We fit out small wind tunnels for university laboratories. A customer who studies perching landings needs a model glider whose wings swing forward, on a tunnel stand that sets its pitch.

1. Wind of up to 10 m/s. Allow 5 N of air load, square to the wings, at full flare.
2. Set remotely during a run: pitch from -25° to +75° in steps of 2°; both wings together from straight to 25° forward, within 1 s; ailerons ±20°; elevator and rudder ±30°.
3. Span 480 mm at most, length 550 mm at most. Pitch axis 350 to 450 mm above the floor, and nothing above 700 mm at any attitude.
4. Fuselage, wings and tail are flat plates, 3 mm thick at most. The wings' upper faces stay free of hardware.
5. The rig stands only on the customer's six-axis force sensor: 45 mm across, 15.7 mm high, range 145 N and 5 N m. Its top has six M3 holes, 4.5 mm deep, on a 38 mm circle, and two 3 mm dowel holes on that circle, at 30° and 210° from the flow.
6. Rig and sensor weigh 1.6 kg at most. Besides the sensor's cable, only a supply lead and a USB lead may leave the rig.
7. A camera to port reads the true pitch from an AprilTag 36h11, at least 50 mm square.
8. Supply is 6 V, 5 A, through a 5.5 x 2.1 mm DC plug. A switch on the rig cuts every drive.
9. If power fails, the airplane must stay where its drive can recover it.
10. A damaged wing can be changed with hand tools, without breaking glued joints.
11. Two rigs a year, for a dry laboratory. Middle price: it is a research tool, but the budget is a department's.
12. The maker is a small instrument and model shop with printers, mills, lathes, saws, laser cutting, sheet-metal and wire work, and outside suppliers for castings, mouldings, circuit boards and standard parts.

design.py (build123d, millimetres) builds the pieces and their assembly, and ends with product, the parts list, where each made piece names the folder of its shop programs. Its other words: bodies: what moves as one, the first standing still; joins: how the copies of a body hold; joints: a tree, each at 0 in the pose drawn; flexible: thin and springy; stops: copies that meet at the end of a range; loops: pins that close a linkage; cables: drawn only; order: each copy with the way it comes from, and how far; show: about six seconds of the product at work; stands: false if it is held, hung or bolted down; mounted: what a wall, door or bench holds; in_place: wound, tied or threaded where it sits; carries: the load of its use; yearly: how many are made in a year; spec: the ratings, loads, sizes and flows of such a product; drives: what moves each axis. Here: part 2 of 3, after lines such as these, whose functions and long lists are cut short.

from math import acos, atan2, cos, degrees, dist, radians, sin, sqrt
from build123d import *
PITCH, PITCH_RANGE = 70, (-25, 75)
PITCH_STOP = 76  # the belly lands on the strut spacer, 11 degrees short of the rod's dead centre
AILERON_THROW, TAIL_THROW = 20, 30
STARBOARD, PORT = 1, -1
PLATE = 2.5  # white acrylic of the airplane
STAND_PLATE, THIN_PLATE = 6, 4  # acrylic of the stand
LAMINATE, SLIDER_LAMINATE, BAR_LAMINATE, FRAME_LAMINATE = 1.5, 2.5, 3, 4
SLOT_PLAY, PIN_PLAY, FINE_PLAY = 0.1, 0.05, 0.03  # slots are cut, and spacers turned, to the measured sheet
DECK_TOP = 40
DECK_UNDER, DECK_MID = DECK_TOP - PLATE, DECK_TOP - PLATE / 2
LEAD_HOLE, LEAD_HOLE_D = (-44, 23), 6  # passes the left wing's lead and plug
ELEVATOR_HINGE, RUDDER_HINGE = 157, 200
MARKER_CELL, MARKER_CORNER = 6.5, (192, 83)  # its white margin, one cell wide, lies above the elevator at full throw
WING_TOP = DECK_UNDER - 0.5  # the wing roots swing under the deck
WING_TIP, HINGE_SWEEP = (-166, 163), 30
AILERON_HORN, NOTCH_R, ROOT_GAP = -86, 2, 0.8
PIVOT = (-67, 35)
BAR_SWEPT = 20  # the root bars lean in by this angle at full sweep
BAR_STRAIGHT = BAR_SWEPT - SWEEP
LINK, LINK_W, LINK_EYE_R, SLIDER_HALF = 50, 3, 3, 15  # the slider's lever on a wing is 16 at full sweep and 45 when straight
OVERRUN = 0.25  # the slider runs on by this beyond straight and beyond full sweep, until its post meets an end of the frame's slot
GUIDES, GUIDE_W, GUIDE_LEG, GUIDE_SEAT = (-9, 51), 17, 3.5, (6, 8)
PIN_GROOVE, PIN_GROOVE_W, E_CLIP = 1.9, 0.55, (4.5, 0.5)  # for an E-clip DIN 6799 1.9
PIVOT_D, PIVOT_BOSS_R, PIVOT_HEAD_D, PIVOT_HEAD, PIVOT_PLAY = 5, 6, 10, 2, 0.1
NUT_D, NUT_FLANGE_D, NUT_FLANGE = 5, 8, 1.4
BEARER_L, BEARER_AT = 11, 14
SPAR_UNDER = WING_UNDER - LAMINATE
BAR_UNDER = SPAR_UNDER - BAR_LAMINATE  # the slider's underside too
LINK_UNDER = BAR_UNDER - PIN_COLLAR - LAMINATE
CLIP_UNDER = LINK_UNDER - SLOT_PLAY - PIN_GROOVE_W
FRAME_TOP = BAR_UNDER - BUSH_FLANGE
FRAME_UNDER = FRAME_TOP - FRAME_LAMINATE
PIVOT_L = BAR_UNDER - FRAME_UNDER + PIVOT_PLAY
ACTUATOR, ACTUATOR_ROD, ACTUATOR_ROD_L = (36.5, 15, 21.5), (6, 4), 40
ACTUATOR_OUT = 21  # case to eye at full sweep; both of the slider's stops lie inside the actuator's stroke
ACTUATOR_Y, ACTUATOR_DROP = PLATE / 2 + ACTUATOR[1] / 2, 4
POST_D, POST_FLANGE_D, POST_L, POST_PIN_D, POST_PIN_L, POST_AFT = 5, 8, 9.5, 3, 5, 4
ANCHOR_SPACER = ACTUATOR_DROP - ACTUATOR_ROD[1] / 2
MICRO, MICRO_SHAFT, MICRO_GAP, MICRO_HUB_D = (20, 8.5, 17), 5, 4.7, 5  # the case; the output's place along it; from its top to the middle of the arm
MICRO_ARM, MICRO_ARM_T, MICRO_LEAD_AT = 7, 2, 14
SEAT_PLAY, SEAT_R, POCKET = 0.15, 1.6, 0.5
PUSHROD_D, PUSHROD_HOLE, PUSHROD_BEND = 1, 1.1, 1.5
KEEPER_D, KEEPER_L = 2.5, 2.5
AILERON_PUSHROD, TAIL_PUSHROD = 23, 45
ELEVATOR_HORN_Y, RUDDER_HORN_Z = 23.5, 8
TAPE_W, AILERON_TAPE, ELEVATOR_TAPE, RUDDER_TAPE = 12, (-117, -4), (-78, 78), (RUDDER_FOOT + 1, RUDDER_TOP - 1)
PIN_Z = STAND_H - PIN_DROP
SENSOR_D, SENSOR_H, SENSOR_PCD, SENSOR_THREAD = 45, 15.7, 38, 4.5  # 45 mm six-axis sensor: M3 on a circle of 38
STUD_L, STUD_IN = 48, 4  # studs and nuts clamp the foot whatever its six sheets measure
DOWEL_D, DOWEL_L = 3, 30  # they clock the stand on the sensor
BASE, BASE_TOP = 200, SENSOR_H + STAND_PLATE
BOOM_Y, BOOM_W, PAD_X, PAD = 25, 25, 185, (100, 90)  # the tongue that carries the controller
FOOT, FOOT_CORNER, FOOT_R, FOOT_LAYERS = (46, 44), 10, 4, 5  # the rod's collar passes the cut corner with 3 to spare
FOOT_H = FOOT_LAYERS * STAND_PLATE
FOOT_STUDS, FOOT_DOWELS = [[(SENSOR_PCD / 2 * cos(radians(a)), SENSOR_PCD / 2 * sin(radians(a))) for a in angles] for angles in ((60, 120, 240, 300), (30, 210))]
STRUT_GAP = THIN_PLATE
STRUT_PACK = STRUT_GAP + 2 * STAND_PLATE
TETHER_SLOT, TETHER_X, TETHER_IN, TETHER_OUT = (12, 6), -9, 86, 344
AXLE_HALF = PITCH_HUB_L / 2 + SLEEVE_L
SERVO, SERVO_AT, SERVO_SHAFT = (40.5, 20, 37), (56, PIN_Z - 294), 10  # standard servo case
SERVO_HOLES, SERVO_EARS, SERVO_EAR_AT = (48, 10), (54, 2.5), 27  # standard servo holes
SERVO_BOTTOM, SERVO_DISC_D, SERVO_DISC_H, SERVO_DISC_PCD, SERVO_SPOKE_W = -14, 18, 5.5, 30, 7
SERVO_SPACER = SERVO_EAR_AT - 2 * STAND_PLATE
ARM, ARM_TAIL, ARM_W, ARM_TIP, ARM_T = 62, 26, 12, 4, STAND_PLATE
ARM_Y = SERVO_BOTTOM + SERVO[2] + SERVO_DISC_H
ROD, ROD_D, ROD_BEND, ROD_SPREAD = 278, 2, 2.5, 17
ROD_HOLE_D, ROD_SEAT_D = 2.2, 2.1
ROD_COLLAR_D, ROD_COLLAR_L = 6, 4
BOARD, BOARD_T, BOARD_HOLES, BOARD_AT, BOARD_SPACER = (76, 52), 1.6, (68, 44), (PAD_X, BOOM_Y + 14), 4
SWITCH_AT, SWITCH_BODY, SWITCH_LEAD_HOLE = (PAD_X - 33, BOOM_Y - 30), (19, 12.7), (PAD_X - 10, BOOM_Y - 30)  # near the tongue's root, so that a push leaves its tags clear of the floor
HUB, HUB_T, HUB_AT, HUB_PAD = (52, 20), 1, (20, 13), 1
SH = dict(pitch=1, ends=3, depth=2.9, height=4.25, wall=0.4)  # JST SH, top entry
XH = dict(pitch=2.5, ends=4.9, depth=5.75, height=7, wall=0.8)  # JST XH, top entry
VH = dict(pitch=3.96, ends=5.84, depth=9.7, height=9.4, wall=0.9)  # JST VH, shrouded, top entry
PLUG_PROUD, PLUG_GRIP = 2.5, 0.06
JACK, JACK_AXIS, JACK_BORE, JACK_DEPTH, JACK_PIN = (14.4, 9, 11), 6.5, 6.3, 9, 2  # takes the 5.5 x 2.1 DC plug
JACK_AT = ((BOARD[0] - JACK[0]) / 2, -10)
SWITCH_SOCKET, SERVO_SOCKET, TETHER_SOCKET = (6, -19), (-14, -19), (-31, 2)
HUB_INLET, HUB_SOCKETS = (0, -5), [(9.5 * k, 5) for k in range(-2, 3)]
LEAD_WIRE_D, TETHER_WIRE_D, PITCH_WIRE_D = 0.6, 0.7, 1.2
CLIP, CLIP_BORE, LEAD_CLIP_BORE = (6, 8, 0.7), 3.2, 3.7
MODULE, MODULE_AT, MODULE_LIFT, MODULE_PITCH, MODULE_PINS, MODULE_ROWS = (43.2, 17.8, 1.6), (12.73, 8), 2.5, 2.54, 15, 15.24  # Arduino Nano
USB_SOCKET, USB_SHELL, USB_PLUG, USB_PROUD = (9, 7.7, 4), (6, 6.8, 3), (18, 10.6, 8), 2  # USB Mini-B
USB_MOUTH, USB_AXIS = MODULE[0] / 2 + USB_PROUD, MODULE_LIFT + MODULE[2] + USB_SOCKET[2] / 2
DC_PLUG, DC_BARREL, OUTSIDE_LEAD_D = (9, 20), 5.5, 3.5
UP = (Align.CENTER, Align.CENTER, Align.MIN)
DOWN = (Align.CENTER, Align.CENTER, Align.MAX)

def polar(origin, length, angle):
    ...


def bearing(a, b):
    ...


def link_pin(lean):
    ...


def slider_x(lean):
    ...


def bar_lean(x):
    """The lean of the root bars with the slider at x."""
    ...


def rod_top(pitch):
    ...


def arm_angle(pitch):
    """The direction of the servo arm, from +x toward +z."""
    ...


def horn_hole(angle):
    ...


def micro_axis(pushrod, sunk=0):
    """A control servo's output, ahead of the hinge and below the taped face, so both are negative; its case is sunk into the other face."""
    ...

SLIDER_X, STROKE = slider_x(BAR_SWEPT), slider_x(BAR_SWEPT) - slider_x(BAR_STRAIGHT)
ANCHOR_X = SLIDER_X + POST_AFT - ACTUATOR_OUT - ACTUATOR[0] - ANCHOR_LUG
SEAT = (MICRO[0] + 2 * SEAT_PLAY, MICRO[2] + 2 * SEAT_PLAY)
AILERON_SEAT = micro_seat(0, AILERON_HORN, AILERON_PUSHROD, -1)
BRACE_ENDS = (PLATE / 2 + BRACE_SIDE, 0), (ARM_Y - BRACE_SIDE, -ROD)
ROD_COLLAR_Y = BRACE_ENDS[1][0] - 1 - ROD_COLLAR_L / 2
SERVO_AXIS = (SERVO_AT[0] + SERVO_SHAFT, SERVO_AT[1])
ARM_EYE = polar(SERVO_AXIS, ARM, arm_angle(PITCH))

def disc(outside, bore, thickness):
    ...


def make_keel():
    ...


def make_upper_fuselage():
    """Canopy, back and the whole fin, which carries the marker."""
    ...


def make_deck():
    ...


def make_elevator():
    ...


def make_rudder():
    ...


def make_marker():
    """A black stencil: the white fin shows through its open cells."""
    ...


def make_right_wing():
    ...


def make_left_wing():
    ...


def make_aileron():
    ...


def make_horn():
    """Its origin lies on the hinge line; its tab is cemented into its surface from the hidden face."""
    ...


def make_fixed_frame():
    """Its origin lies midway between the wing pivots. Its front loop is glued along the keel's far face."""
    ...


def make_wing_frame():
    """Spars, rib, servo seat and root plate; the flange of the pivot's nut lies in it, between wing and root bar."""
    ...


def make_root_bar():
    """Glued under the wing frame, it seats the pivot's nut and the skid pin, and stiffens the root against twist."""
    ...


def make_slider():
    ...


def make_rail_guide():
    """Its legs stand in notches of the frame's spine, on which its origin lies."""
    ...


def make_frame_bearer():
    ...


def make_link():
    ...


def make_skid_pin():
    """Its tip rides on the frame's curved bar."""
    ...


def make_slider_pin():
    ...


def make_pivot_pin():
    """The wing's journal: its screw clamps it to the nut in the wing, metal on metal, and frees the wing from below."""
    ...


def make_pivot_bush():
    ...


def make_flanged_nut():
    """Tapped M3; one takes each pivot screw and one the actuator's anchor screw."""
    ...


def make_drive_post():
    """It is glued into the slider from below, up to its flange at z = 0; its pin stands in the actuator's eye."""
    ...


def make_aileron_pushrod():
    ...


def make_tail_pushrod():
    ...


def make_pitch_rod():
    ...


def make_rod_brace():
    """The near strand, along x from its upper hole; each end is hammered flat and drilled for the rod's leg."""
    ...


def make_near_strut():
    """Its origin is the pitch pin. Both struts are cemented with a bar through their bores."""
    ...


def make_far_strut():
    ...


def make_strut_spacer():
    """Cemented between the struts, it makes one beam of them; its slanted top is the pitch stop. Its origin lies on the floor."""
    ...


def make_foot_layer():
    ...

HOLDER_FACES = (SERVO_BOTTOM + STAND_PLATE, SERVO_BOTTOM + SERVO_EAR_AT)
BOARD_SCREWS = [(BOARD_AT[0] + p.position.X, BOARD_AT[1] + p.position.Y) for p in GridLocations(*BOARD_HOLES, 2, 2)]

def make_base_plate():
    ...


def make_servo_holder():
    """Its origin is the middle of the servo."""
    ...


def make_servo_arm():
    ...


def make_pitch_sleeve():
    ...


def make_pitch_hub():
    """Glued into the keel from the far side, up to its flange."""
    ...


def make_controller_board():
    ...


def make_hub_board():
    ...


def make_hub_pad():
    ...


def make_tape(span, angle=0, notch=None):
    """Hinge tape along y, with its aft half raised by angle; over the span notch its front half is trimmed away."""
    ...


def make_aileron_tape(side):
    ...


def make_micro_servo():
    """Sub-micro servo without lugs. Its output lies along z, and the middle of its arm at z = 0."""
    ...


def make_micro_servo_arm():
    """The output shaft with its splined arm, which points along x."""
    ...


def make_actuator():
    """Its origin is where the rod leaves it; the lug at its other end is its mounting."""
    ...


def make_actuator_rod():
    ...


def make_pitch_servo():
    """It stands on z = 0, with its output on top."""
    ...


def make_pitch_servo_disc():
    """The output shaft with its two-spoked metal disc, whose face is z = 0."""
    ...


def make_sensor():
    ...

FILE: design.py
def make_sensor_plug():
    """Micro-D plug for the amplifier outside the tunnel."""
    with BuildPart() as part:
        Box(22, 20, 8, align=(Align.MIN, Align.CENTER, Align.MIN))
        fillet(part.edges().filter_by(Axis.Z).group_by(Axis.X)[0], 5)
        with Locations((22, 0, 4)):
            Box(4, 12, 4, align=(Align.MIN, Align.CENTER, Align.CENTER))
    return part.part


def make_switch():
    with BuildPart() as part:
        Box(21, 15, 2, align=UP)
        Box(*SWITCH_BODY, 11, align=DOWN)
        with Locations((-3.5, 0, -11), (3.5, 0, -11)):
            Box(0.8, 4.8, 6.1, align=DOWN)
        with BuildSketch(Plane.XZ):
            Polygon((-8.3, 2), (8.3, 2), (8.3, 5.1), (-8.3, 3.1), align=None)
        extrude(amount=5, both=True)
    return part.part


def make_rod_collar():
    with BuildPart() as part:
        Cylinder(ROD_COLLAR_D / 2, ROD_COLLAR_L)
        Hole(ROD_SEAT_D / 2)
        with BuildSketch(Plane.YZ):
            Circle(2 / 2)
        extrude(amount=ROD_COLLAR_D, mode=Mode.SUBTRACT)
    return part.part


def make_set_screw():
    with BuildPart() as part:
        Cylinder(2 / 2, 3, align=DOWN)
        with BuildSketch():
            RegularPolygon(0.9 / 2, 6, major_radius=False)
        extrude(amount=-1.5, mode=Mode.SUBTRACT)
    return part.part


def clip_axis(bore):
    return CLIP[2] + SLOT_PLAY + bore / 2


def make_clip(bore):
    """Adhesive clip; the wires run through it along x."""
    with BuildPart() as part:
        Box(*CLIP, align=UP)
        with BuildSketch(Plane.YZ):
            with Locations((0, clip_axis(bore))):
                Circle(bore / 2 + CLIP[2])
                Circle(bore / 2, mode=Mode.SUBTRACT)
                Rectangle(0.5, bore, align=(Align.CENTER, Align.MIN), mode=Mode.SUBTRACT)
        extrude(amount=CLIP[0] / 2, both=True)
    return part.part


def make_e_clip():
    """Its mouth faces +x."""
    with BuildPart() as part:
        add(disc(E_CLIP[0], PIN_GROOVE, E_CLIP[1]))
        Box(E_CLIP[0], 0.85 * PIN_GROOVE, 2 * E_CLIP[1], align=(Align.MIN, Align.CENTER, Align.CENTER), mode=Mode.SUBTRACT)
    return part.part


def make_rod(d, length, align):
    with BuildPart() as part:
        Cylinder(d / 2, length, align=align)
        chamfer(part.edges().filter_by(GeomType.CIRCLE), 0.3)
    return part.part


def make_module():
    """Microcontroller module on two pin strips; its USB socket faces +x."""
    with BuildPart() as part:
        with GridLocations(0, MODULE_ROWS, 1, 2):
            Box(MODULE_PINS * MODULE_PITCH, 2.4, MODULE_LIFT, align=UP)
        with Locations((0, 0, MODULE_LIFT)):
            Box(*MODULE, align=UP)
        with Locations(Location((-4, 0, MODULE_LIFT + MODULE[2]), (0, 0, 45))):
            Box(7, 7, 1, align=UP)
        with Locations((USB_MOUTH, 0, USB_AXIS)):
            Box(*USB_SOCKET, align=(Align.MAX, Align.CENTER, Align.CENTER))
            Box(*USB_SHELL, align=(Align.MAX, Align.CENTER, Align.CENTER), mode=Mode.SUBTRACT)
    return part.part


def make_usb_plug():
    """Its shell points to -x."""
    with BuildPart() as part:
        Box(*USB_PLUG, align=(Align.MIN, Align.CENTER, Align.CENTER))
        fillet(part.edges().filter_by(Axis.X), 2)
        Box(USB_SHELL[0], USB_SHELL[1] + PLUG_GRIP, USB_SHELL[2], align=(Align.MAX, Align.CENTER, Align.CENTER))
    return part.part


def make_supply_plug():
    """Its barrel points to -z."""
    with BuildPart() as part:
        Cylinder(DC_PLUG[0] / 2, DC_PLUG[1], align=UP)
        chamfer(part.edges().sort_by(Axis.Z)[-1], 2)
        with BuildSketch():
            Circle(DC_BARREL / 2)
            Circle((JACK_PIN - FINE_PLAY) / 2, mode=Mode.SUBTRACT)
        extrude(amount=-JACK_DEPTH)
    return part.part


def make_supply_jack():
    """Its mouth faces +x."""
    with BuildPart() as part:
        Box(*JACK, align=UP)
        fillet(part.edges().filter_by(Axis.X).group_by(Axis.Z)[-1], 2)
        with BuildSketch(Plane.YZ.offset(JACK[0] / 2)):
            with Locations((0, JACK_AXIS)):
                Circle(JACK_BORE / 2)
                Circle(JACK_PIN / 2, mode=Mode.SUBTRACT)
        extrude(amount=-JACK_DEPTH, mode=Mode.SUBTRACT)
    return part.part


def socket_size(kind, pins):
    return (pins - 1) * kind["pitch"] + kind["ends"], kind["depth"]


def make_socket(kind, pins):
    length, depth = socket_size(kind, pins)
    with BuildPart() as part:
        Box(length, depth, kind["height"], align=UP)
        with Locations((0, 0, 1)):
            Box(length - 2 * kind["wall"], depth - 2 * kind["wall"], kind["height"], align=UP, mode=Mode.SUBTRACT)
            with Locations((0, depth / 2, 0)):
                Box(kind["pitch"], 2 * kind["wall"], kind["height"], align=UP, mode=Mode.SUBTRACT)
    return part.part


def make_plug(kind, pins):
    length, depth = socket_size(kind, pins)
    with BuildPart() as part:
        with Locations((0, 0, 1)):
            Box(length - 2 * kind["wall"] + PLUG_GRIP, depth - 2 * kind["wall"], kind["height"] - 1, align=UP)
            with Locations((0, depth / 4, 0)):
                Box(kind["pitch"], depth / 2, kind["height"] - 1, align=UP)
        with Locations((0, 0, kind["height"])):
            Box(length, depth, PLUG_PROUD, align=UP)
    return part.part


def make_screw(d, length, head_d, head_h, round_head=False):
    with BuildPart() as part:
        Cylinder(head_d / 2, head_h, align=UP)
        fillet(part.edges().sort_by(Axis.Z)[-1], 0.7 * head_h if round_head else 0.25)
        Cylinder(d / 2, length, align=DOWN)
        with BuildSketch(Plane.XY.offset(head_h)):
            RegularPolygon(0.38 * d, 6, major_radius=False)
        extrude(amount=-0.55 * head_h, mode=Mode.SUBTRACT)
    return part.part


def make_locknut():
    with BuildPart() as part:
        with BuildSketch():
            RegularPolygon(5.5 / 2, 6, major_radius=False)
        extrude(amount=2.4)
        Cylinder(2.6, 4, align=UP)
        Hole(3 / 2)
    return part.part


# ================================================================ Places
AIRPLANE = Pos(0, 0, PIN_Z) * Rot(0, PITCH, 0)
UPRIGHT = AIRPLANE * Pos(0, PLATE / 2, 0) * Rot(90, 0, 0)
SLIDER = AIRPLANE * Pos(SLIDER_X, 0, BAR_UNDER)
ANCHOR = AIRPLANE * Pos(ANCHOR_X, ACTUATOR_Y, FRAME_UNDER) * Rot(180, 0, 0)
ACTUATOR_EYE = AIRPLANE * Pos(SLIDER_X + POST_AFT, ACTUATOR_Y, FRAME_UNDER - ACTUATOR_DROP)
HUB_PLACE = AIRPLANE * Pos(*HUB_AT, DECK_UNDER) * Rot(180, 0, 0)
HUB_FACE = HUB_PLACE * Pos(0, 0, HUB_PAD + HUB_T)
BOARD_FACE = Pos(*BOARD_AT, BASE_TOP + BOARD_SPACER + BOARD_T)
SERVO_PLACE = Pos(SERVO_AT[0], SERVO_BOTTOM, SERVO_AT[1]) * Rot(-90, 0, 0)
ARM_PLACE = Pos(SERVO_AXIS[0], ARM_Y, SERVO_AXIS[1]) * Rot(0, -arm_angle(PITCH), 0) * Rot(-90, 0, 0)
ROD_PLACE = Pos(rod_top(PITCH)[0], 0, rod_top(PITCH)[1]) * Rot(0, -90 - bearing(rod_top(PITCH), ARM_EYE), 0)
COLLAR_PLACE = ROD_PLACE * Pos(0, ROD_COLLAR_Y, -ROD) * Rot(90, 0, 0)
SERVO_BOLTS = [SERVO_PLACE * place for place in GridLocations(*SERVO_HOLES, 2, 2)]
SIDES = (PORT, STARBOARD)


def hinge_line(side, along=0):
    """On the top of a wing's aileron hinge: x aft, z up."""
    return AIRPLANE * Pos(WING_TIP[0], side * WING_TIP[1], WING_TOP) * Rot(0, 0, side * HINGE_SWEEP) * Pos(0, side * along, 0)


def flat(side, drop):
    """A wing piece whose middle lies drop under the top; on the left it is turned over."""
    return Pos(0, 0, -drop) * Rot(180 * (side == PORT), 0, 0)


def plan(point, side, z):
    return AIRPLANE * Pos(point[0], side * point[1], z)


def link_place(side):
    way = bearing((SLIDER_X, SLIDER_HALF), link_pin(BAR_SWEPT))
    return plan((SLIDER_X, SLIDER_HALF), side, LINK_UNDER) * Rot(0, 0, side * way)


def link_pins(z):
    return [plan(point, side, z) for point in (link_pin(BAR_SWEPT), (SLIDER_X, SLIDER_HALF)) for side in SIDES]


class Control:
    """A control surface with its horn, pushrod and servo. hinge: on the taped face at the horn, x aft, z out of that face; case_side: where the servo lies along its y."""

    def __init__(self, name, carrier, hinge, pushrod, angle, throw, case_side, sunk=0):
        self.name, self.carrier, self.hinge, self.angle, self.throw, self.length = name, carrier, hinge, angle, throw, pushrod
        self.axis = micro_axis(pushrod, sunk)
        self.shaft = hinge * Pos(self.axis[0], 0, self.axis[1])
        eye = polar(self.axis, MICRO_ARM, self.arm_way(angle))
        self.horn = hinge * Rot(0, -angle, 0) * Rot(90, 0, 0)
        self.servo = self.shaft * Rot(90 * case_side, 0, 0)
        self.arm = self.shaft * Rot(0, -self.arm_way(angle), 0) * Rot(90 * case_side, 0, 0)
        self.pushrod = hinge * Pos(eye[0], 0, eye[1]) * Rot(0, -bearing(eye, horn_hole(angle)), 0)

    def arm_way(self, angle):
        """The direction of the servo's arm with the surface raised by angle."""
        reach = dist(self.axis, horn_hole(angle))
        return bearing(self.axis, horn_hole(angle)) - degrees(acos((MICRO_ARM**2 + reach**2 - self.length**2) / (2 * MICRO_ARM * reach)))

    def travel(self, angle):
        """How far the servo turns from the pose as drawn to set the surface to angle."""
        return self.arm_way(angle) - self.arm_way(self.angle)


CONTROLS = [
    Control("left aileron", "left wing", hinge_line(PORT, AILERON_HORN), AILERON_PUSHROD, AILERON_THROW, AILERON_THROW, -PORT),
    Control("right aileron", "right wing", hinge_line(STARBOARD, AILERON_HORN), AILERON_PUSHROD, -AILERON_THROW, AILERON_THROW, -STARBOARD),
    Control("elevator", "airframe", AIRPLANE * Pos(ELEVATOR_HINGE, ELEVATOR_HORN_Y, DECK_TOP), TAIL_PUSHROD, 0, TAIL_THROW, -1, POCKET),
    Control("rudder", "airframe", AIRPLANE * Pos(RUDDER_HINGE, -PLATE / 2, RUDDER_HORN_Z) * Rot(90, 0, 0), TAIL_PUSHROD, 0, TAIL_THROW, 1, POCKET),
]
LEAD_SOCKETS = [HUB_FACE * Pos(*p) for p in HUB_SOCKETS]
TETHER_SOCKETS = [BOARD_FACE * Pos(*TETHER_SOCKET) * Rot(0, 0, 90), HUB_FACE * Pos(*HUB_INLET)]
STOP_SOCKET = BOARD_FACE * Pos(*SWITCH_SOCKET)
PITCH_SOCKET = BOARD_FACE * Pos(*SERVO_SOCKET)
CLIPS = [Pos(122, BOOM_Y, BASE_TOP) * Rot(0, 0, 180),
         AIRPLANE * Pos(54, 20, DECK_UNDER) * Rot(0, 180, 0), AIRPLANE * Pos(78, 7, DECK_UNDER) * Rot(180, 0, 0),
         AIRPLANE * Pos(95, PLATE / 2, 22) * Rot(-90, 0, 0), AIRPLANE * Pos(-70, PLATE / 2, 13) * Rot(-90, 0, 180),
         *[hinge_line(side, AILERON_SEAT[1] - SEAT[1]) * Pos(AILERON_SEAT[0], 0, -PLATE) * Rot(0, 180, 0) for side in SIDES]]
SENSOR_PLUG = Pos(BASE / 2 + 5, BASE / 2 - 15, 0)
MODULE_PLACE = BOARD_FACE * Pos(*MODULE_AT)
USB_PLACE = MODULE_PLACE * Pos(USB_MOUTH, 0, USB_AXIS)
DC_PLACE = BOARD_FACE * Pos(*JACK_AT) * Pos(JACK[0] / 2, 0, JACK_AXIS) * Rot(0, 90, 0)
LEAD_CLIPS = [Pos(x, BOOM_Y + side * 6, SENSOR_H) * Rot(0, 180, 0) for side in SIDES for x in (PAD_X + 43, SENSOR_D)]
FLOOR_PLUGS = [Pos(BASE / 2 + 5, BASE / 2 - 34, DC_PLUG[0] / 2) * Rot(0, 90, 0), Pos(BASE / 2 + 5, BASE / 2 - 47, USB_PLUG[2] / 2)]

if __name__ == "__main__":
    aileron, wing_frame, horn, link = make_aileron(), make_wing_frame(), make_horn(), make_link()
    m3_washer, locknut, keeper, clip = disc(7, 3.2, 0.5), make_locknut(), disc(KEEPER_D, PUSHROD_D - PIN_PLAY, KEEPER_L), make_clip(CLIP_BORE)
    assembly = Compound(children=[
        make_sensor(),  # Force sensor-1
        SENSOR_PLUG * make_sensor_plug(),  # Sensor plug-1
        Pos(0, 0, SENSOR_H) * make_base_plate(),  # Base plate-1
        *[Pos(0, 0, BASE_TOP + k * STAND_PLATE) * make_foot_layer() for k in range(FOOT_LAYERS)],  # Foot layer
        *[Pos(x, y, SENSOR_H - STUD_IN) * make_rod(DOWEL_D, DOWEL_L, UP) for x, y in FOOT_DOWELS],  # Foot dowel
        *[Pos(x, y, SENSOR_H - STUD_IN + STUD_L) * make_rod(3, STUD_L, DOWN) for x, y in FOOT_STUDS],  # Foot stud
        *[Pos(x, y, BASE_TOP + FOOT_H) * m3_washer for x, y in FOOT_STUDS],  # Foot washer
        *[Pos(x, y, BASE_TOP + FOOT_H + 0.5) * locknut for x, y in FOOT_STUDS],  # Foot locknut
        Pos(0, -STRUT_GAP / 2, PIN_Z) * Rot(90, 0, 0) * make_near_strut(),  # Near strut-1
        Pos(0, STRUT_PACK / 2, PIN_Z) * Rot(90, 0, 0) * make_far_strut(),  # Far strut-1
        Pos(0, STRUT_GAP / 2, 0) * Rot(90, 0, 0) * make_strut_spacer(),  # Strut spacer-1
        UPRIGHT * make_pitch_hub(),  # Pitch hub-1
        *[Pos(0, side * AXLE_HALF, PIN_Z) * Rot(90 * side, 0, 0) * make_pitch_sleeve() for side in SIDES],  # Pitch sleeve
        *[Pos(0, side * AXLE_HALF, PIN_Z) * Rot(-90 * side, 0, 0) * m3_washer for side in SIDES],  # Strut washer
        Pos(0, -AXLE_HALF - 0.5, PIN_Z) * Rot(90, 0, 0) * make_screw(3, 22, 5.7, 1.65, True),  # Pitch screw-1
        Pos(0, AXLE_HALF + 0.5, PIN_Z) * Rot(-90, 0, 0) * locknut,  # Pitch locknut-1
        *[Pos(SERVO_AT[0], y, SERVO_AT[1]) * Rot(90, 0, 0) * make_servo_holder() for y in HOLDER_FACES],  # Servo holder
        SERVO_PLACE * make_pitch_servo(),  # Pitch servo-1
        *[place * Pos(0, 0, STAND_PLATE) * disc(5, 3.2, SERVO_SPACER) for place in SERVO_BOLTS],  # Servo spacer
        *[place * Pos(0, 0, SERVO_EAR_AT + SERVO_EARS[1]) * make_screw(3, 35, 5.6, 2.4, True) for place in SERVO_BOLTS],  # Servo screw
        *[place * Rot(180, 0, 0) * m3_washer for place in SERVO_BOLTS],  # Servo washer
        *[place * Pos(0, 0, -0.5) * Rot(180, 0, 0) * locknut for place in SERVO_BOLTS],  # Servo locknut
        ARM_PLACE * make_pitch_servo_disc(),  # Pitch servo disc-1
        ARM_PLACE * make_servo_arm(),  # Servo arm-1
        ARM_PLACE * Pos(0, 0, ARM_T) * make_screw(3, 10, 5.6, 2.4, True),  # Arm centre screw-1
        *[ARM_PLACE * Pos(side * SERVO_DISC_PCD / 2, 0, ARM_T) * make_screw(3, 10, 5.6, 2.4, True) for side in SIDES],  # Arm screw
        ROD_PLACE * make_pitch_rod(),  # Pitch rod-1
        ROD_PLACE * Pos(0, *BRACE_ENDS[0]) * Rot(bearing(*BRACE_ENDS), 0, 0) * Rot(0, 0, 90) * make_rod_brace(),  # Rod brace-1
        COLLAR_PLACE * make_rod_collar(),  # Rod collar-1
        COLLAR_PLACE * Pos(ROD_D / 2 + 3, 0, 0) * Rot(0, 90, 0) * make_set_screw(),  # Collar screw-1
        BOARD_FACE * Pos(0, 0, -BOARD_T) * make_controller_board(),  # Controller board-1
        *[Pos(x, y, BASE_TOP) * disc(6, 3.2, BOARD_SPACER) for x, y in BOARD_SCREWS],  # Board spacer
        *[Pos(x, y, BASE_TOP + BOARD_SPACER + BOARD_T) * m3_washer for x, y in BOARD_SCREWS],  # Board washer
        *[Pos(x, y, BASE_TOP + BOARD_SPACER + BOARD_T + 0.5) * make_screw(3, 12, 5.6, 2.4, True) for x, y in BOARD_SCREWS],  # Board screw
        Pos(*SWITCH_AT, BASE_TOP) * make_switch(),  # Stop switch-1
        BOARD_FACE * Pos(*JACK_AT) * make_supply_jack(),  # Supply jack-1
        MODULE_PLACE * make_module(),  # Controller module-1
        *[place * make_supply_plug() for place in (DC_PLACE, FLOOR_PLUGS[0] * Pos(0, 0, DC_PLUG[1]) * Rot(180, 0, 0))],  # Supply plug
        *[place * make_usb_plug() for place in (USB_PLACE, FLOOR_PLUGS[1] * Pos(USB_PLUG[0], 0, 0) * Rot(0, 0, 180))],  # USB plug
        *[place * make_clip(LEAD_CLIP_BORE) for place in LEAD_CLIPS],  # Lead clip
        STOP_SOCKET * make_socket(VH, 2),  # Switch socket-1
        STOP_SOCKET * make_plug(VH, 2),  # Switch plug-1
        PITCH_SOCKET * make_socket(XH, 3),  # Pitch servo socket-1
        PITCH_SOCKET * make_plug(XH, 3),  # Pitch servo plug-1
        *[place * make_socket(SH, 9) for place in TETHER_SOCKETS],  # Tether socket
        *[place * make_plug(SH, 9) for place in TETHER_SOCKETS],  # Tether plug
        UPRIGHT * make_keel(),  # Keel-1
        UPRIGHT * make_upper_fuselage(),  # Upper fuselage-1
        AIRPLANE * Pos(0, 0, DECK_UNDER) * make_deck(),  # Deck-1
        AIRPLANE * Pos(0, 0, DECK_UNDER) * make_elevator(),  # Elevator-1
        UPRIGHT * make_rudder(),  # Rudder-1
        UPRIGHT * Pos(*MARKER_CORNER, PLATE) * make_marker(),  # Marker-1
        hinge_line(PORT) * flat(PORT, PLATE / 2) * make_left_wing(),  # Left wing-1
        hinge_line(STARBOARD) * flat(STARBOARD, PLATE / 2) * make_right_wing(),  # Right wing-1
        *[hinge_line(side) * Rot(0, side * AILERON_THROW, 0) * flat(side, PLATE / 2) * aileron for side in SIDES],  # Aileron
        *[hinge_line(side) * flat(side, PLATE + LAMINATE / 2) * wing_frame for side in SIDES],  # Wing frame
        *[hinge_line(side) * flat(side, WING_TOP - BAR_UNDER - BAR_LAMINATE / 2) * make_root_bar() for side in SIDES],  # Root bar
        AIRPLANE * Pos(PIVOT[0], 0, FRAME_UNDER) * make_fixed_frame(),  # Fixed frame-1
        *[plan((PIVOT[0], BEARER_AT), side, FRAME_TOP) * Rot(90, 90, 0) * make_frame_bearer() for side in SIDES],  # Frame bearer
        *[AIRPLANE * Pos(PIVOT[0] - ahead, 0, FRAME_TOP) * Rot(90, 90, 0) * make_rail_guide() for ahead in GUIDES],  # Rail guide
        *[plan(PIVOT, side, FRAME_TOP) * Rot(180, 0, 0) * make_pivot_bush() for side in SIDES],  # Pivot bush
        *[place * make_flanged_nut() for place in (*[plan(PIVOT, side, SPAR_UNDER) * Rot(180, 0, 0) for side in SIDES], ANCHOR * Pos(0, 0, -FRAME_LAMINATE))],  # Flanged nut
        *[plan(PIVOT, side, BAR_UNDER - PIVOT_L) * make_pivot_pin() for side in SIDES],  # Pivot pin
        *[plan(PIVOT, side, BAR_UNDER - PIVOT_L - PIVOT_HEAD) * Rot(180, 0, 0) * make_screw(3, 14, 5.7, 1.65, True) for side in SIDES],  # Pivot screw
        SLIDER * make_slider(),  # Slider-1
        *[link_place(side) * link for side in SIDES],  # Link
        *[place * make_skid_pin() for place in link_pins(BAR_UNDER)[:2]],  # Skid pin
        *[place * make_slider_pin() for place in link_pins(BAR_UNDER)[2:]],  # Slider pin
        *[place * make_e_clip() for place in link_pins(CLIP_UNDER + PIN_GROOVE_W - E_CLIP[1])],  # Link clip
        SLIDER * Pos(POST_AFT, ACTUATOR_Y, 0) * make_drive_post(),  # Drive post-1
        ACTUATOR_EYE * Pos(-ACTUATOR_OUT, 0, 0) * make_actuator(),  # Sweep actuator-1
        ACTUATOR_EYE * make_actuator_rod(),  # Sweep actuator rod-1
        ANCHOR * disc(6, 3.2, ANCHOR_SPACER),  # Anchor spacer-1
        ANCHOR * Pos(0, 0, ANCHOR_SPACER + ACTUATOR_ROD[1]) * make_screw(3, 12, 5.5, 3),  # Anchor screw-1
        *[control.horn * horn for control in CONTROLS],  # Horn
        *[control.servo * make_micro_servo() for control in CONTROLS],  # Control servo
        *[control.arm * make_micro_servo_arm() for control in CONTROLS],  # Control servo arm
        *[control.pushrod * make_aileron_pushrod() for control in CONTROLS[:2]],  # Aileron pushrod
        *[control.pushrod * make_tail_pushrod() for control in CONTROLS[2:]],  # Tail pushrod
        *[control.pushrod * Pos(x, -PLATE / 2 - SLOT_PLAY, 0) * Rot(90, 0, 0) * keeper for control in CONTROLS for x in (0, control.length)],  # Keeper
        hinge_line(PORT) * make_aileron_tape(PORT),  # Left aileron tape-1
        hinge_line(STARBOARD) * make_aileron_tape(STARBOARD),  # Right aileron tape-1
        AIRPLANE * Pos(ELEVATOR_HINGE, 0, DECK_TOP) * make_tape(ELEVATOR_TAPE, notch=(-PLATE / 2, PLATE / 2)),  # Elevator tape-1
        UPRIGHT * Pos(RUDDER_HINGE, 0, PLATE) * make_tape(RUDDER_TAPE),  # Rudder tape-1
        HUB_PLACE * make_hub_pad(),  # Hub pad-1
        HUB_PLACE * Pos(0, 0, HUB_PAD) * make_hub_board(),  # Hub board-1
        *[place * make_socket(SH, 3) for place in LEAD_SOCKETS],  # Lead socket
        *[place * make_plug(SH, 3) for place in LEAD_SOCKETS],  # Lead plug
        *[place * clip for place in CLIPS],  # Wire clip
    ])


# ================================================================ Product
WORLD = Location()


def at(place, x=0, y=0, z=0):
    return [round(v, 4) for v in (place * Pos(x, y, z)).position]


def way(place, x=0, y=0, z=0):
    return [round(v, 6) for v in (place * Pos(x, y, z)).position - place.position]


def copies(name, count):
    return [f"{name}-{k + 1}" for k in range(count)]


def family(material, finish, *names):
    return {name: {"folder": name.lower().replace(" ", "_"), "material": material, "finish": finish} for name in names}


def bought(label, material, finish, grams, **more):
    return {"bought": label, "material": material, "finish": finish, "grams": grams, **more}


def tapped(d, pitch, x, y, top, depth):
    return {"male": False, "d": d, "pitch": pitch, "from": [x, y, top], "to": [x, y, top - depth]}


def hinge(name, on, moves, place, axis, **more):
    return {"name": name, "type": "hinge", "on": on, "moves": moves, "at": at(place), "axis": way(place, *axis), **more}


def put(names, place=WORLD, toward=(0, 0, 1), travel=30):
    return {"put": [names] if isinstance(names, str) else list(names), "from": way(place, *toward), "travel": travel}


def run(body, place, *points):
    return [(body, Vector(at(place, *p))) for p in points]


def from_plug(body, place, kind, rise):
    top = kind["height"] + PLUG_PROUD
    return run(body, place, (0, 0, top), (0, 0, top + rise))


def clipped(body, place, bore=CLIP_BORE):
    return run(body, place, *[(side * CLIP[0] / 2, 0, clip_axis(bore)) for side in SIDES])


def headings(stations):
    """Each station points from the one before it to the one after."""
    legs = [(b - a).normalized() for (_, a), (_, b) in zip(stations, stations[1:])]
    return [(before + after).normalized() for before, after in zip(legs[:1] + legs, legs + legs[-1:])]


def cable(d, finish, stations):
    return {"d": d, "finish": finish, "through": [[body, list(p), list(w)] for (body, p), w in zip(stations, headings(stations))]}


def loom(stations, d=LEAD_WIRE_D, colours=("red", "black", "white")):
    """Wires laid up side by side: supply, return and pulse."""
    wires, across, pitch = [[] for _ in colours], Vector(Y), 360 / len(colours)
    radius = (d + PIN_PLAY) / 2 / sin(radians(pitch / 2))
    for (body, point), heading in zip(stations, headings(stations)):
        across = (across - heading * across.dot(heading)).normalized()
        for k, wire in enumerate(wires):
            wire.append([body, list(point + across.rotate(Axis((0, 0, 0), heading), k * pitch) * radius), list(heading)])
    return [{"d": d, "finish": f"{colour} plastic", "through": wire} for colour, wire in zip(colours, wires)]


X, Y, Z, MINUS_X, MINUS_Y, MINUS_Z = (1, 0, 0), (0, 1, 0), (0, 0, 1), (-1, 0, 0), (0, -1, 0), (0, 0, -1)
HANDS = (("left", PORT, 1), ("right", STARBOARD, 2))
SURFACES = ["Aileron-1", "Aileron-2", "Elevator-1", "Rudder-1"]
SERVO_SEATS = ["Left wing-1", "Right wing-1", "Deck-1", "Keel-1"]
MICRO_SERVOS = [[f"Control servo-{k + 1}", f"Control servo arm-{k + 1}"] for k in range(len(CONTROLS))]
PUSHRODS = copies("Aileron pushrod", 2) + copies("Tail pushrod", 2)
TAPES = ["Left aileron tape-1", "Right aileron tape-1", "Elevator tape-1", "Rudder tape-1"]
KEEPERS = [[f"Keeper-{2 * k + n}" for n in (1, 2)] for k in range(len(CONTROLS))]
WIRE_CLIPS = copies("Wire clip", len(CLIPS))
CLIP_SEATS = ["Base plate-1", "Deck-1", "Deck-1", "Keel-1", "Keel-1", "Left wing-1", "Right wing-1"]
PITCH_AXLE = ["Pitch hub-1", *copies("Pitch sleeve", 2), *copies("Strut washer", 2), "Pitch screw-1", "Pitch locknut-1"]
BOARD_SOCKETS = ["Controller module-1", "Supply jack-1", "Switch socket-1", "Pitch servo socket-1", "Tether socket-1"]
PITCH_SERVO = "standard digital metal-gear servo 40 x 20 with disc, 6 V, 3 N m, 2.2 A at stall"
SWEEP_ACTUATOR = "micro linear actuator, 20 mm stroke, geared 63:1, 6 V, 45 N, 0.55 A at stall"
MICRO_SERVO = "sub-micro servo 20 x 8.5 with arm, 120 degrees, 6 V, 0.07 N m, 0.35 A at stall"
SLIDER_RANGE = [-OVERRUN, STROKE + OVERRUN]


def arm_turn(pitch):
    """How far the pitch servo turns from the pose as drawn to set the airplane to pitch."""
    return arm_angle(pitch) - arm_angle(PITCH)


def tape_step(k):
    return put(TAPES[k], CONTROLS[k].hinge, Z, 10)


def control_steps(k):
    """Horn, servo and pushrod of one control surface."""
    control = CONTROLS[k]
    return [put(f"Horn-{k + 1}", control.horn, MINUS_Y, 15), put(MICRO_SERVOS[k], control.hinge, MINUS_Z, 15),
            put(PUSHRODS[k], control.hinge, Y, 10), put(KEEPERS[k], control.hinge, MINUS_Y, 4)]


def into_servo(k, ahead):
    """The last stretch of a control servo's lead, into the front end of its case."""
    control, end = CONTROLS[k], -MICRO_SHAFT - MICRO[0] / 2
    return run(control.carrier, control.servo, *[(end - x, 0, -MICRO_GAP - MICRO_LEAD_AT) for x in (ahead, 0)])


def wing_lead(k, hand, side, start):
    """From the hub, under the fixed frame with slack for the sweep, to the aileron servo."""
    body = f"{hand} wing"
    return loom(from_plug("airframe", LEAD_SOCKETS[k], SH, 2) + run("airframe", AIRPLANE, *start, (PIVOT[0] + 8, side * 26, 16))
                + run(body, hinge_line(side), (2, -side * 150, -21), (-8, -side * 130, -19), (-15, -side * 119, -12), (-20.5, -side * 116.5, -6.2)) + clipped(body, CLIPS[4 + k])
                + run(body, hinge_line(side), (-38, -side * 114.5, -6.5), (-42, -side * 109, -6.7)) + into_servo(k - 1, 1))

def outside_lead(k, plug, length, floor_plug):
    """Back under the tongue through two clips, then off the weighed stand in a slack loop beside the sensor, where its pull has no lever."""
    start, end, (far, near) = plug.position, floor_plug.position, LEAD_CLIPS[2 * k:2 * k + 2]
    y, z, x = far.position.Y, SENSOR_H - clip_axis(LEAD_CLIP_BORE), start.X + length
    radius = (end.Y - y) / 2
    return cable(OUTSIDE_LEAD_D, "black rubber",
                 run("stand", WORLD, (x, start.Y, start.Z), (x + 6, start.Y, start.Z), (x + 18, (start.Y + y) / 2, (start.Z + z) / 2), (x + 6, y, z))
                 + clipped("stand", far, LEAD_CLIP_BORE) + clipped("stand", near, LEAD_CLIP_BORE)
                 + run("stand", WORLD, (SENSOR_D - 6, y + 0.3, z - 0.2), (SENSOR_D - 5 - radius, y + radius, 8), (SENSOR_D - 3, end.Y, 3), (end.X - 20, end.Y, 3), tuple(end)))


def pose(pitch, sweep, aileron, elevator, rudder):
    return {"pitch servo": arm_turn(pitch), "sweep actuator": SLIDER_X - slider_x(BAR_STRAIGHT + sweep),
            **{f"{c.name} servo": c.travel(angle) for c, angle in zip(CONTROLS, (aileron, -aileron, elevator, rudder))}}


product = {
    "name": "Variable forward-sweep wing glider on its tunnel stand",
    "yearly": 2,
    "pieces": {
        **family("acrylic", "#f4f3f1 plastic", "Keel", "Upper fuselage", "Deck", "Elevator", "Rudder", "Left wing", "Right wing", "Aileron", "Horn", "Frame bearer"),
        **family("card", "#2b2626 plastic", "Marker"),
        **family("phenolic laminate", "#d9cf9c plastic", "Fixed frame", "Rail guide"),
        **family("phenolic laminate", "#303033 plastic", "Wing frame", "Root bar", "Slider", "Link"),
        **family("acetal (POM)", "#f4f3f1 plastic", "Pivot bush"),
        **family("brass C360", "brass", "Skid pin", "Slider pin", "Drive post", "Pivot pin", "Pitch hub", "Pitch sleeve"),
        "Flanged nut": {**family("brass C360", "brass", "Flanged nut")["Flanged nut"], "threads": [tapped(3, 0.5, 0, 0, BAR_LAMINATE, BAR_LAMINATE + NUT_FLANGE)]},
        **family("stainless steel 304", "stainless steel", "Aileron pushrod", "Tail pushrod"),
        **{name: {**piece, "flexible": True} for name, piece in family("stainless steel 304", "stainless steel", "Pitch rod", "Rod brace").items()},  # long wires, sprung onto the arm
        **family("acrylic", "#d9a066 plastic", "Near strut", "Far strut"),  # left in its tan masking paper, which is peeled only where it is cemented
        **family("acrylic", "clear", "Foot layer", "Strut spacer"),
        **family("acrylic", "#0c1a5c plastic", "Base plate"),
        **family("acrylic", "#fb5a2b plastic", "Servo holder", "Servo arm"),
        **family("FR4", "green plastic", "Controller board", "Hub board"),
        "Force sensor": bought("six-axis force and torque sensor 45 x 15.7, 145 N, 5 N m", "stainless steel 304", "stainless steel", 92,
                               threads=[tapped(3, 0.5, x, y, SENSOR_H, SENSOR_THREAD) for x, y in FOOT_STUDS]),
        "Sensor plug": bought("Micro-D cable plug, 15 poles", "ABS", "grey plastic", 8),
        "Pitch servo": bought(PITCH_SERVO, "PA6-GF30", "black plastic", 56),
        "Pitch servo disc": bought(PITCH_SERVO, "aluminium 6061-T6", "black paint", 5,
                                   threads=[tapped(3, 0.5, 0, 0, 0, 6), *[tapped(3, 0.5, side * SERVO_DISC_PCD / 2, 0, 0, 3) for side in SIDES]]),
        "Sweep actuator": bought(SWEEP_ACTUATOR, "PA6-GF30", "black plastic", 13.5),
        "Sweep actuator rod": bought(SWEEP_ACTUATOR, "PA6-GF30", "grey plastic", 1.5),
        "Control servo": bought(MICRO_SERVO, "PA6-GF30", "#d8d8d4 plastic", 4.3),
        "Control servo arm": bought(MICRO_SERVO, "PA6", "white plastic", 0.2),
        **{name: bought("clear hinge tape 12 mm", "PET", "clear", 0.06, flexible=True) for name in ("Left aileron tape", "Right aileron tape", "Elevator tape", "Rudder tape")},
        "Hub pad": bought("double-sided foam tape 1 mm", "foam", "white plastic", 0.2),
        "Stop switch": {"bought": "SWITCH rocker"},
        "Pitch screw": {"bought": "ISO7380 M3x22", "finish": "stainless steel"},
        "Supply jack": bought("DC jack 5.5 x 2.1 PJ-102AH, supply inlet 6 V, 5 A", "PA6", "black plastic", 1.5),
        "Controller module": bought("Arduino Nano module, 5 V", "FR4", "#1f4e8c plastic", 7),
        "Supply plug": bought("DC plug 5.5 x 2.1 on its lead, 6 V, 5 A", "PVC", "black plastic", 3),
        "USB plug": bought("USB Mini-B plug on its lead", "PVC", "black plastic", 3),
        "Lead clip": bought("adhesive cable clip for 3.5 mm", "PA6", "white plastic", 0.15),
        "Switch socket": bought("JST VH socket B2P-VH-FB-B, 10 A", "PA6", "white plastic", 0.7),
        "Switch plug": bought("JST VH plug VHR-2N, 10 A", "PA6", "white plastic", 0.5),
        "Pitch servo socket": bought("JST XH socket B3B-XH-A, 3 A", "PA6", "white plastic", 0.4),
        "Pitch servo plug": bought("JST XH plug XHP-3, 3 A", "PA6", "white plastic", 0.3),
        "Tether socket": bought("JST SH socket BM09B-SRSS-TB, 1 A a pole", "PA6", "#e8dfc8 plastic", 0.2),
        "Tether plug": bought("JST SH plug SHR-09V-S, 1 A a pole", "PA6", "white plastic", 0.1),
        "Lead socket": bought("JST SH socket BM03B-SRSS-TB, 1 A", "PA6", "#e8dfc8 plastic", 0.1),
        "Lead plug": bought("JST SH plug SHR-03V-S, 1 A", "PA6", "white plastic", 0.05),
        "Servo spacer": bought("spacer sleeve 5 x 3.2 x 15", "aluminium 6061-T6", "aluminium", 0.5),
        "Anchor spacer": bought("spacer sleeve 6 x 3.2 x 2", "aluminium 6061-T6", "aluminium", 0.1),
        "Board spacer": bought("spacer sleeve 6 x 3.2 x 4", "PA6", "white plastic", 0.1),
        "Rod collar": bought("wheel collar 2.1 x 6 x 4", "brass C360", "chrome", 0.8,
                             threads=[{"male": False, "d": 2, "pitch": 0.4, "from": [ROD_COLLAR_D / 2, 0, 0], "to": [0.5, 0, 0]}]),
        "Keeper": bought("silicone tube 0.8 x 2.5, cut to 2.5", "silicone", "white plastic", 0.01),  # drawn as it is stretched over the wire
        "Wire clip": bought("adhesive wire clip for 3 mm", "PA6", "white plastic", 0.1),
        # Screws that go into metal are set with a threadlocker that is safe for acrylic
        **{name: {"bought": size} for name, size in {
            "Foot stud": f"ROD M3x{STUD_L}", "Foot dowel": f"ISO2338 {DOWEL_D}x{DOWEL_L}", "Foot washer": "ISO7089 M3", "Foot locknut": "ISO10511 M3",
            "Strut washer": "ISO7089 M3", "Pitch locknut": "ISO10511 M3",
            "Servo screw": "ISO7045 M3x35", "Servo washer": "ISO7089 M3", "Servo locknut": "ISO10511 M3", "Arm centre screw": "ISO7045 M3x10", "Arm screw": "ISO7045 M3x10",
            "Board screw": "ISO7045 M3x12", "Board washer": "ISO7089 M3", "Pivot screw": "ISO7380 M3x14", "Link clip": f"DIN6799 {PIN_GROOVE}",
            "Anchor screw": "ISO4762 M3x12", "Collar screw": "ISO4026 M2x3"}.items()},
    },
    "bodies": {
        "stand": ["Force sensor-1", "Base plate-1"],
        "servo arm": ["Pitch servo disc-1", "Servo arm-1", "Arm centre screw-1", *copies("Arm screw", 2)],
        "pitch rod": ["Pitch rod-1", "Rod brace-1", "Rod collar-1", "Collar screw-1"],
        "airframe": ["Keel-1", "Upper fuselage-1", "Deck-1", "Marker-1", "Fixed frame-1", "Sweep actuator-1", "Control servo-3", "Control servo-4", "Hub pad-1", "Hub board-1", "Tether socket-2", "Tether plug-2",
                     *[c for name in ("Frame bearer", "Rail guide", "Pivot bush") for c in copies(name, 2)], *PITCH_AXLE,
                     *copies("Lead socket", 5), *copies("Lead plug", 5), *TAPES[2:], *WIRE_CLIPS[1:5], "Anchor screw-1", "Anchor spacer-1", "Flanged nut-3"],
        "actuator rod": ["Sweep actuator rod-1"],
        "slider": ["Slider-1", "Drive post-1", *copies("Slider pin", 2), *copies("Link clip", 4)[2:]],
        **{f"{hand} wing": [f"{hand.title()} wing-1", *[f"{name}-{n}" for name in ("Wing frame", "Root bar", "Flanged nut", "Pivot pin", "Pivot screw", "Skid pin", "Link clip", "Control servo")],
                            TAPES[n - 1], WIRE_CLIPS[4 + n]] for hand, _, n in HANDS},
        **{f"{hand} link": [f"Link-{n}"] for hand, _, n in HANDS},
        **{c.name: [SURFACES[k], f"Horn-{k + 1}"] for k, c in enumerate(CONTROLS)},
        **{f"{c.name} arm": MICRO_SERVOS[k][1:] for k, c in enumerate(CONTROLS)},
        **{f"{c.name} pushrod": [PUSHRODS[k], *KEEPERS[k]] for k, c in enumerate(CONTROLS)},
    },
    # Glue is solvent cement between acrylics, epoxy on laminate, brass and servos, and their own adhesive on tape, pad and clips.
    "joins": [
        *[[strut, other, "glue"] for strut in ("Near strut-1", "Far strut-1") for other in ("Strut spacer-1", f"Foot layer-{FOOT_LAYERS}")],
        *[[dowel, "Force sensor-1", "glue"] for dowel in copies("Foot dowel", 2)],  # a slip fit with threadlocker: nothing is pressed into the sensor
        *[[clip, "Base plate-1", "glue"] for clip in copies("Lead clip", len(LEAD_CLIPS))],
        ["Supply plug-1", "Supply jack-1", "press"], ["USB plug-1", "Controller module-1", "press"],  # they hold by their spring contacts
        *[[holder, "Base plate-1", "glue"] for holder in copies("Servo holder", 2)],
        ["Stop switch-1", "Base plate-1", "glue"],  # the plate is too thick for the switch's clips
        *[[socket, "Controller board-1", "solder"] for socket in BOARD_SOCKETS],
        *[[socket, "Hub board-1", "solder"] for socket in (*copies("Lead socket", 5), "Tether socket-2")],
        *[[plug, plug.replace("plug", "socket"), "press"] for plug in ("Switch plug-1", "Pitch servo plug-1", *copies("Tether plug", 2), *copies("Lead plug", 5))],  # they hold by a detent or latch
        ["Rod brace-1", "Pitch rod-1", "solder"],  # silver solder, at the upper leg only
        *[[keeper, pushrod, "press"] for pushrod, pair in zip(PUSHRODS, KEEPERS) for keeper in pair],
        *[[clip, seat, "glue"] for clip, seat in zip(WIRE_CLIPS, CLIP_SEATS)],
        *[[piece, "Deck-1", "glue"] for piece in ("Keel-1", "Upper fuselage-1", "Hub pad-1", *copies("Frame bearer", 2))],
        *[[piece, "Fixed frame-1", "glue"] for piece in ("Keel-1", "Flanged nut-3", *copies("Frame bearer", 2), *copies("Rail guide", 2))],
        ["Upper fuselage-1", "Keel-1", "glue"], ["Pitch hub-1", "Keel-1", "glue"], ["Hub board-1", "Hub pad-1", "glue"], ["Marker-1", "Upper fuselage-1", "glue"],
        ["Drive post-1", "Slider-1", "glue"], [TAPES[3], "Upper fuselage-1", "glue"],
        *[pair for hand, _, n in HANDS for pair in (
            [f"{hand.title()} wing-1", f"Wing frame-{n}", "glue"], *[[f"{name}-{n}", f"Root bar-{n}", "glue"] for name in ("Wing frame", "Flanged nut", "Skid pin")],
            [f"Pivot bush-{n}", "Fixed frame-1", "press"], [f"Slider pin-{n}", "Slider-1", "glue"],
            [f"Link clip-{n}", f"Skid pin-{n}", "snap"], [f"Link clip-{n + 2}", f"Slider pin-{n}", "snap"])],
        *[pair for k in range(len(CONTROLS)) for pair in (
            [f"Horn-{k + 1}", SURFACES[k], "glue"], [MICRO_SERVOS[k][0], SERVO_SEATS[k], "glue"],
            [TAPES[k], SERVO_SEATS[k], "glue"], [TAPES[k], SURFACES[k], "glue"])],
    ],
    "joints": [
        hinge("pitch", "stand", "airframe", AIRPLANE, Y, range=[limit - PITCH for limit in (PITCH_RANGE[0], PITCH_STOP)]),
        hinge("pitch servo", "stand", "servo arm", ARM_PLACE, MINUS_Z, range=[arm_turn(limit) for limit in (PITCH_RANGE[0], PITCH_STOP)]),
        hinge("pitch rod", "servo arm", "pitch rod", ARM_PLACE * Pos(ARM, 0, ARM_T / 2), Z),
        *[{"name": name, "type": "slide", "on": "airframe", "moves": body, "at": point, "axis": way(SLIDER, *MINUS_X), "range": SLIDER_RANGE}
          for name, body, point in (("sweep actuator", "actuator rod", at(ACTUATOR_EYE, -ACTUATOR_OUT)), ("sweep slider", "slider", at(SLIDER, z=SLIDER_LAMINATE / 2)))],
        *[hinge(f"{hand} sweep", "airframe", f"{hand} wing", plan(PIVOT, side, FRAME_TOP), (0, 0, side),
                range=[bar_lean(SLIDER_X - ahead) - BAR_SWEPT for ahead in SLIDER_RANGE[::-1]]) for hand, side, _ in HANDS],
        *[hinge(f"{hand} link", "slider", f"{hand} link", link_place(side) * Pos(0, 0, LAMINATE / 2), Z) for hand, side, _ in HANDS],
        *[joint for k, c in enumerate(CONTROLS) for joint in (
            hinge(c.name, c.carrier, c.name, c.hinge, MINUS_Y, range=[-c.throw - c.angle, c.throw - c.angle], flexes=TAPES[k]),
            hinge(f"{c.name} servo", c.carrier, f"{c.name} arm", c.shaft, MINUS_Y, range=[c.travel(-c.throw), c.travel(c.throw)]),
            hinge(f"{c.name} pushrod", f"{c.name} arm", f"{c.name} pushrod", c.pushrod, Y))],
    ],
    "stops": [
        {"joint": "pitch", "at": PITCH_STOP - PITCH, "between": ["Keel-1", "Strut spacer-1"]},
        *[{"joint": "sweep slider", "at": end, "between": ["Drive post-1", "Fixed frame-1"]} for end in SLIDER_RANGE],
    ],
    "loops": [
        {"between": ["pitch rod", "airframe"], "at": at(ROD_PLACE), "axis": list(Y)},
        {"between": ["actuator rod", "slider"], "at": at(ACTUATOR_EYE), "axis": way(AIRPLANE, *Z)},
        *[{"between": [f"{hand} link", f"{hand} wing"], "at": at(link_place(side), LINK, 0, LAMINATE / 2), "axis": way(AIRPLANE, *Z)} for hand, side, _ in HANDS],
        *[{"between": [f"{c.name} pushrod", c.name], "at": at(c.pushrod, c.length), "axis": way(c.pushrod, *Y)} for c in CONTROLS],
    ],
    "drives": [
        # In full wind, with friction, the pitch asks 1 N m, the sweep 9 N and a control servo 0.018 N m at most.
        {"joint": "pitch servo", "by": ["Pitch servo-1", "Pitch servo disc-1"], "rated": 1.5, "peak": 3, "speed": 350},
        {"joint": "sweep actuator", "by": ["Sweep actuator-1", "Sweep actuator rod-1"], "rated": 20, "peak": 45, "speed": 15},
        # Full throw takes 46 of a servo's 60 degrees each way; the rest trims the neutral.
        *[{"joint": f"{c.name} servo", "by": MICRO_SERVOS[k], "rated": 0.035, "peak": 0.07, "speed": 500} for k, c in enumerate(CONTROLS)],
    ],
    # Supply: 6 V, 5 A from a bench unit to the jack J1 of the controller board; through fuse F1 and the stop switch (J2) it becomes the servo rail.
    #   A diode behind F1 shorts a reversed supply. The bench unit's own switch, outside the tunnel, cuts the drives during a run.
    # Logic: module A1 (5 V, 30 mA) is fed from behind F1 through diode D3 and regulator U1, or by its USB lead. D3 blocks the way back and the pulses pass 1k, so USB cannot feed a drive.
    # Pitch servo: 2.2 A peak, output D3, socket J3, its own three-wire lead.
    # Sweep actuator (0.55 A, D11), left and right aileron, elevator and rudder servos (0.35 A each; D10, D9, D6, D5):
    #   fuse F2 (2 A), socket J4, tether of nine wires with two for each pole, hub board, and a three-wire lead each. Each servo holds its own driver and potentiometer.
    # Force sensor: its own cable and plug, to the amplifier outside the tunnel. The camera that reads the marker stands outside too.
    "cables": [
        *loom(run("stand", SERVO_PLACE, (SERVO[0] / 2 + 3, 0, 9), (32, 0, 9)) + run("stand", WORLD, (104, -5, 82), (110, -3, 56), (128, 4, 44), (158, 15, 58))
              + from_plug("stand", PITCH_SOCKET, XH, 11)[::-1], PITCH_WIRE_D, ("red", "#6b3a22", "#f09a3c")),
        *loom(from_plug("stand", TETHER_SOCKETS[0], SH, 6)
              + run("stand", WORLD, (141, 36, 46), (133, 27, 27)) + clipped("stand", CLIPS[0]) + run("stand", WORLD, (112, 22, 24), (102, 10, 24), (80, 0, 25), (45, 0, 42), (28, 0.5, 55), (21.5, 7, 64), (15, 11.5, 70), (0, 12.5, 77))
              + run("stand", Pos(TETHER_X, 0, TETHER_IN), (0.5, 10.5, -3.5), (0, 4.5, -1), (0, 0.3, 6), (0, 0, 16), (0, 0, 28))
              + run("stand", Pos(TETHER_X, 0, TETHER_OUT), (0, 0, -28), (0, 0, -16), (0, 0.3, -6), (0, 4.5, 1), (0, 14, 7), (2, 18, 26), (6, 23, 42))
              + run("airframe", AIRPLANE, (8, 36, 1), (30, 38, 6), (60, 32, 18), (68, 24, 30), (62, 20, 35)) + clipped("airframe", CLIPS[1])
              + run("airframe", AIRPLANE, (48.5, 20, 34.2), (43, 20, 24), (30, 19, 17))
              + from_plug("airframe", TETHER_SOCKETS[1], SH, 7)[::-1], TETHER_WIRE_D, ["red"] * 2 + ["black"] * 2 + ["white"] * 5),
        *[cable(1.5, "red plastic", run("stand", Pos(*SWITCH_AT, BASE_TOP), (3.5 * side, 2.4 * side, -15), (3.5 * side + 1, 7 * side, -15), (3.5 * side + 7, 12 * side, -15))
                + run("stand", Pos(*SWITCH_LEAD_HOLE, BASE_TOP), (-3, 9 * side, -13), (0, 2 * side, -6), (0, 2 * side, 12), (8 + 2 * side, 13, 28))
                + from_plug("stand", STOP_SOCKET * Pos(VH["pitch"] / 2 * side, 0, 0), VH, 6)[::-1]) for side in SIDES],
        cable(4, "black rubber", run("stand", WORLD, (0, SENSOR_D / 2 + 11, 5), (0, 50, 4), (30, 84, 2.5)) + run("stand", SENSOR_PLUG, (-20, 0, 3.5), (0, 0, 4))),
        outside_lead(0, DC_PLACE, DC_PLUG[1], FLOOR_PLUGS[0]), outside_lead(1, USB_PLACE, USB_PLUG[0], FLOOR_PLUGS[1]),
        *loom(from_plug("airframe", LEAD_SOCKETS[0], SH, 2)
              + run("airframe", AIRPLANE, (-5, 8, 22.5), (-28, 5, 18), (-58, 3.7, 13)) + clipped("airframe", CLIPS[4]) + run("airframe", ACTUATOR_EYE, (-10, 0, -11), (-ACTUATOR_OUT, 0, -11))),
        *wing_lead(1, "left", PORT, [(5, 11, 22.5), (-32, 12, 23), (LEAD_HOLE[0] + 2, 7, LEAD_HOLE[1]), (LEAD_HOLE[0], 0, LEAD_HOLE[1]), (LEAD_HOLE[0] - 2, -9, 22)]),
        *wing_lead(2, "right", STARBOARD, [(15, 11.5, 21), (-20, 17, 21.5)]),
        *loom(from_plug("airframe", LEAD_SOCKETS[3], SH, 2) + run("airframe", AIRPLANE, (34, 11.5, 22.5), (52, 11, 27), (67, 7, 34.5)) + clipped("airframe", CLIPS[2]) + into_servo(2, 6)),
        *loom(from_plug("airframe", LEAD_SOCKETS[4], SH, 2) + run("airframe", AIRPLANE, (45, 6, 22.5), (80, 3.7, 22)) + clipped("airframe", CLIPS[3]) + into_servo(3, 8)),
    ],
    "order": [
        {"put": ["Force sensor-1", "Sensor plug-1", "Supply plug-2", "USB plug-2"]},
        put(copies("Foot dowel", 2)), put(copies("Foot stud", 4)),
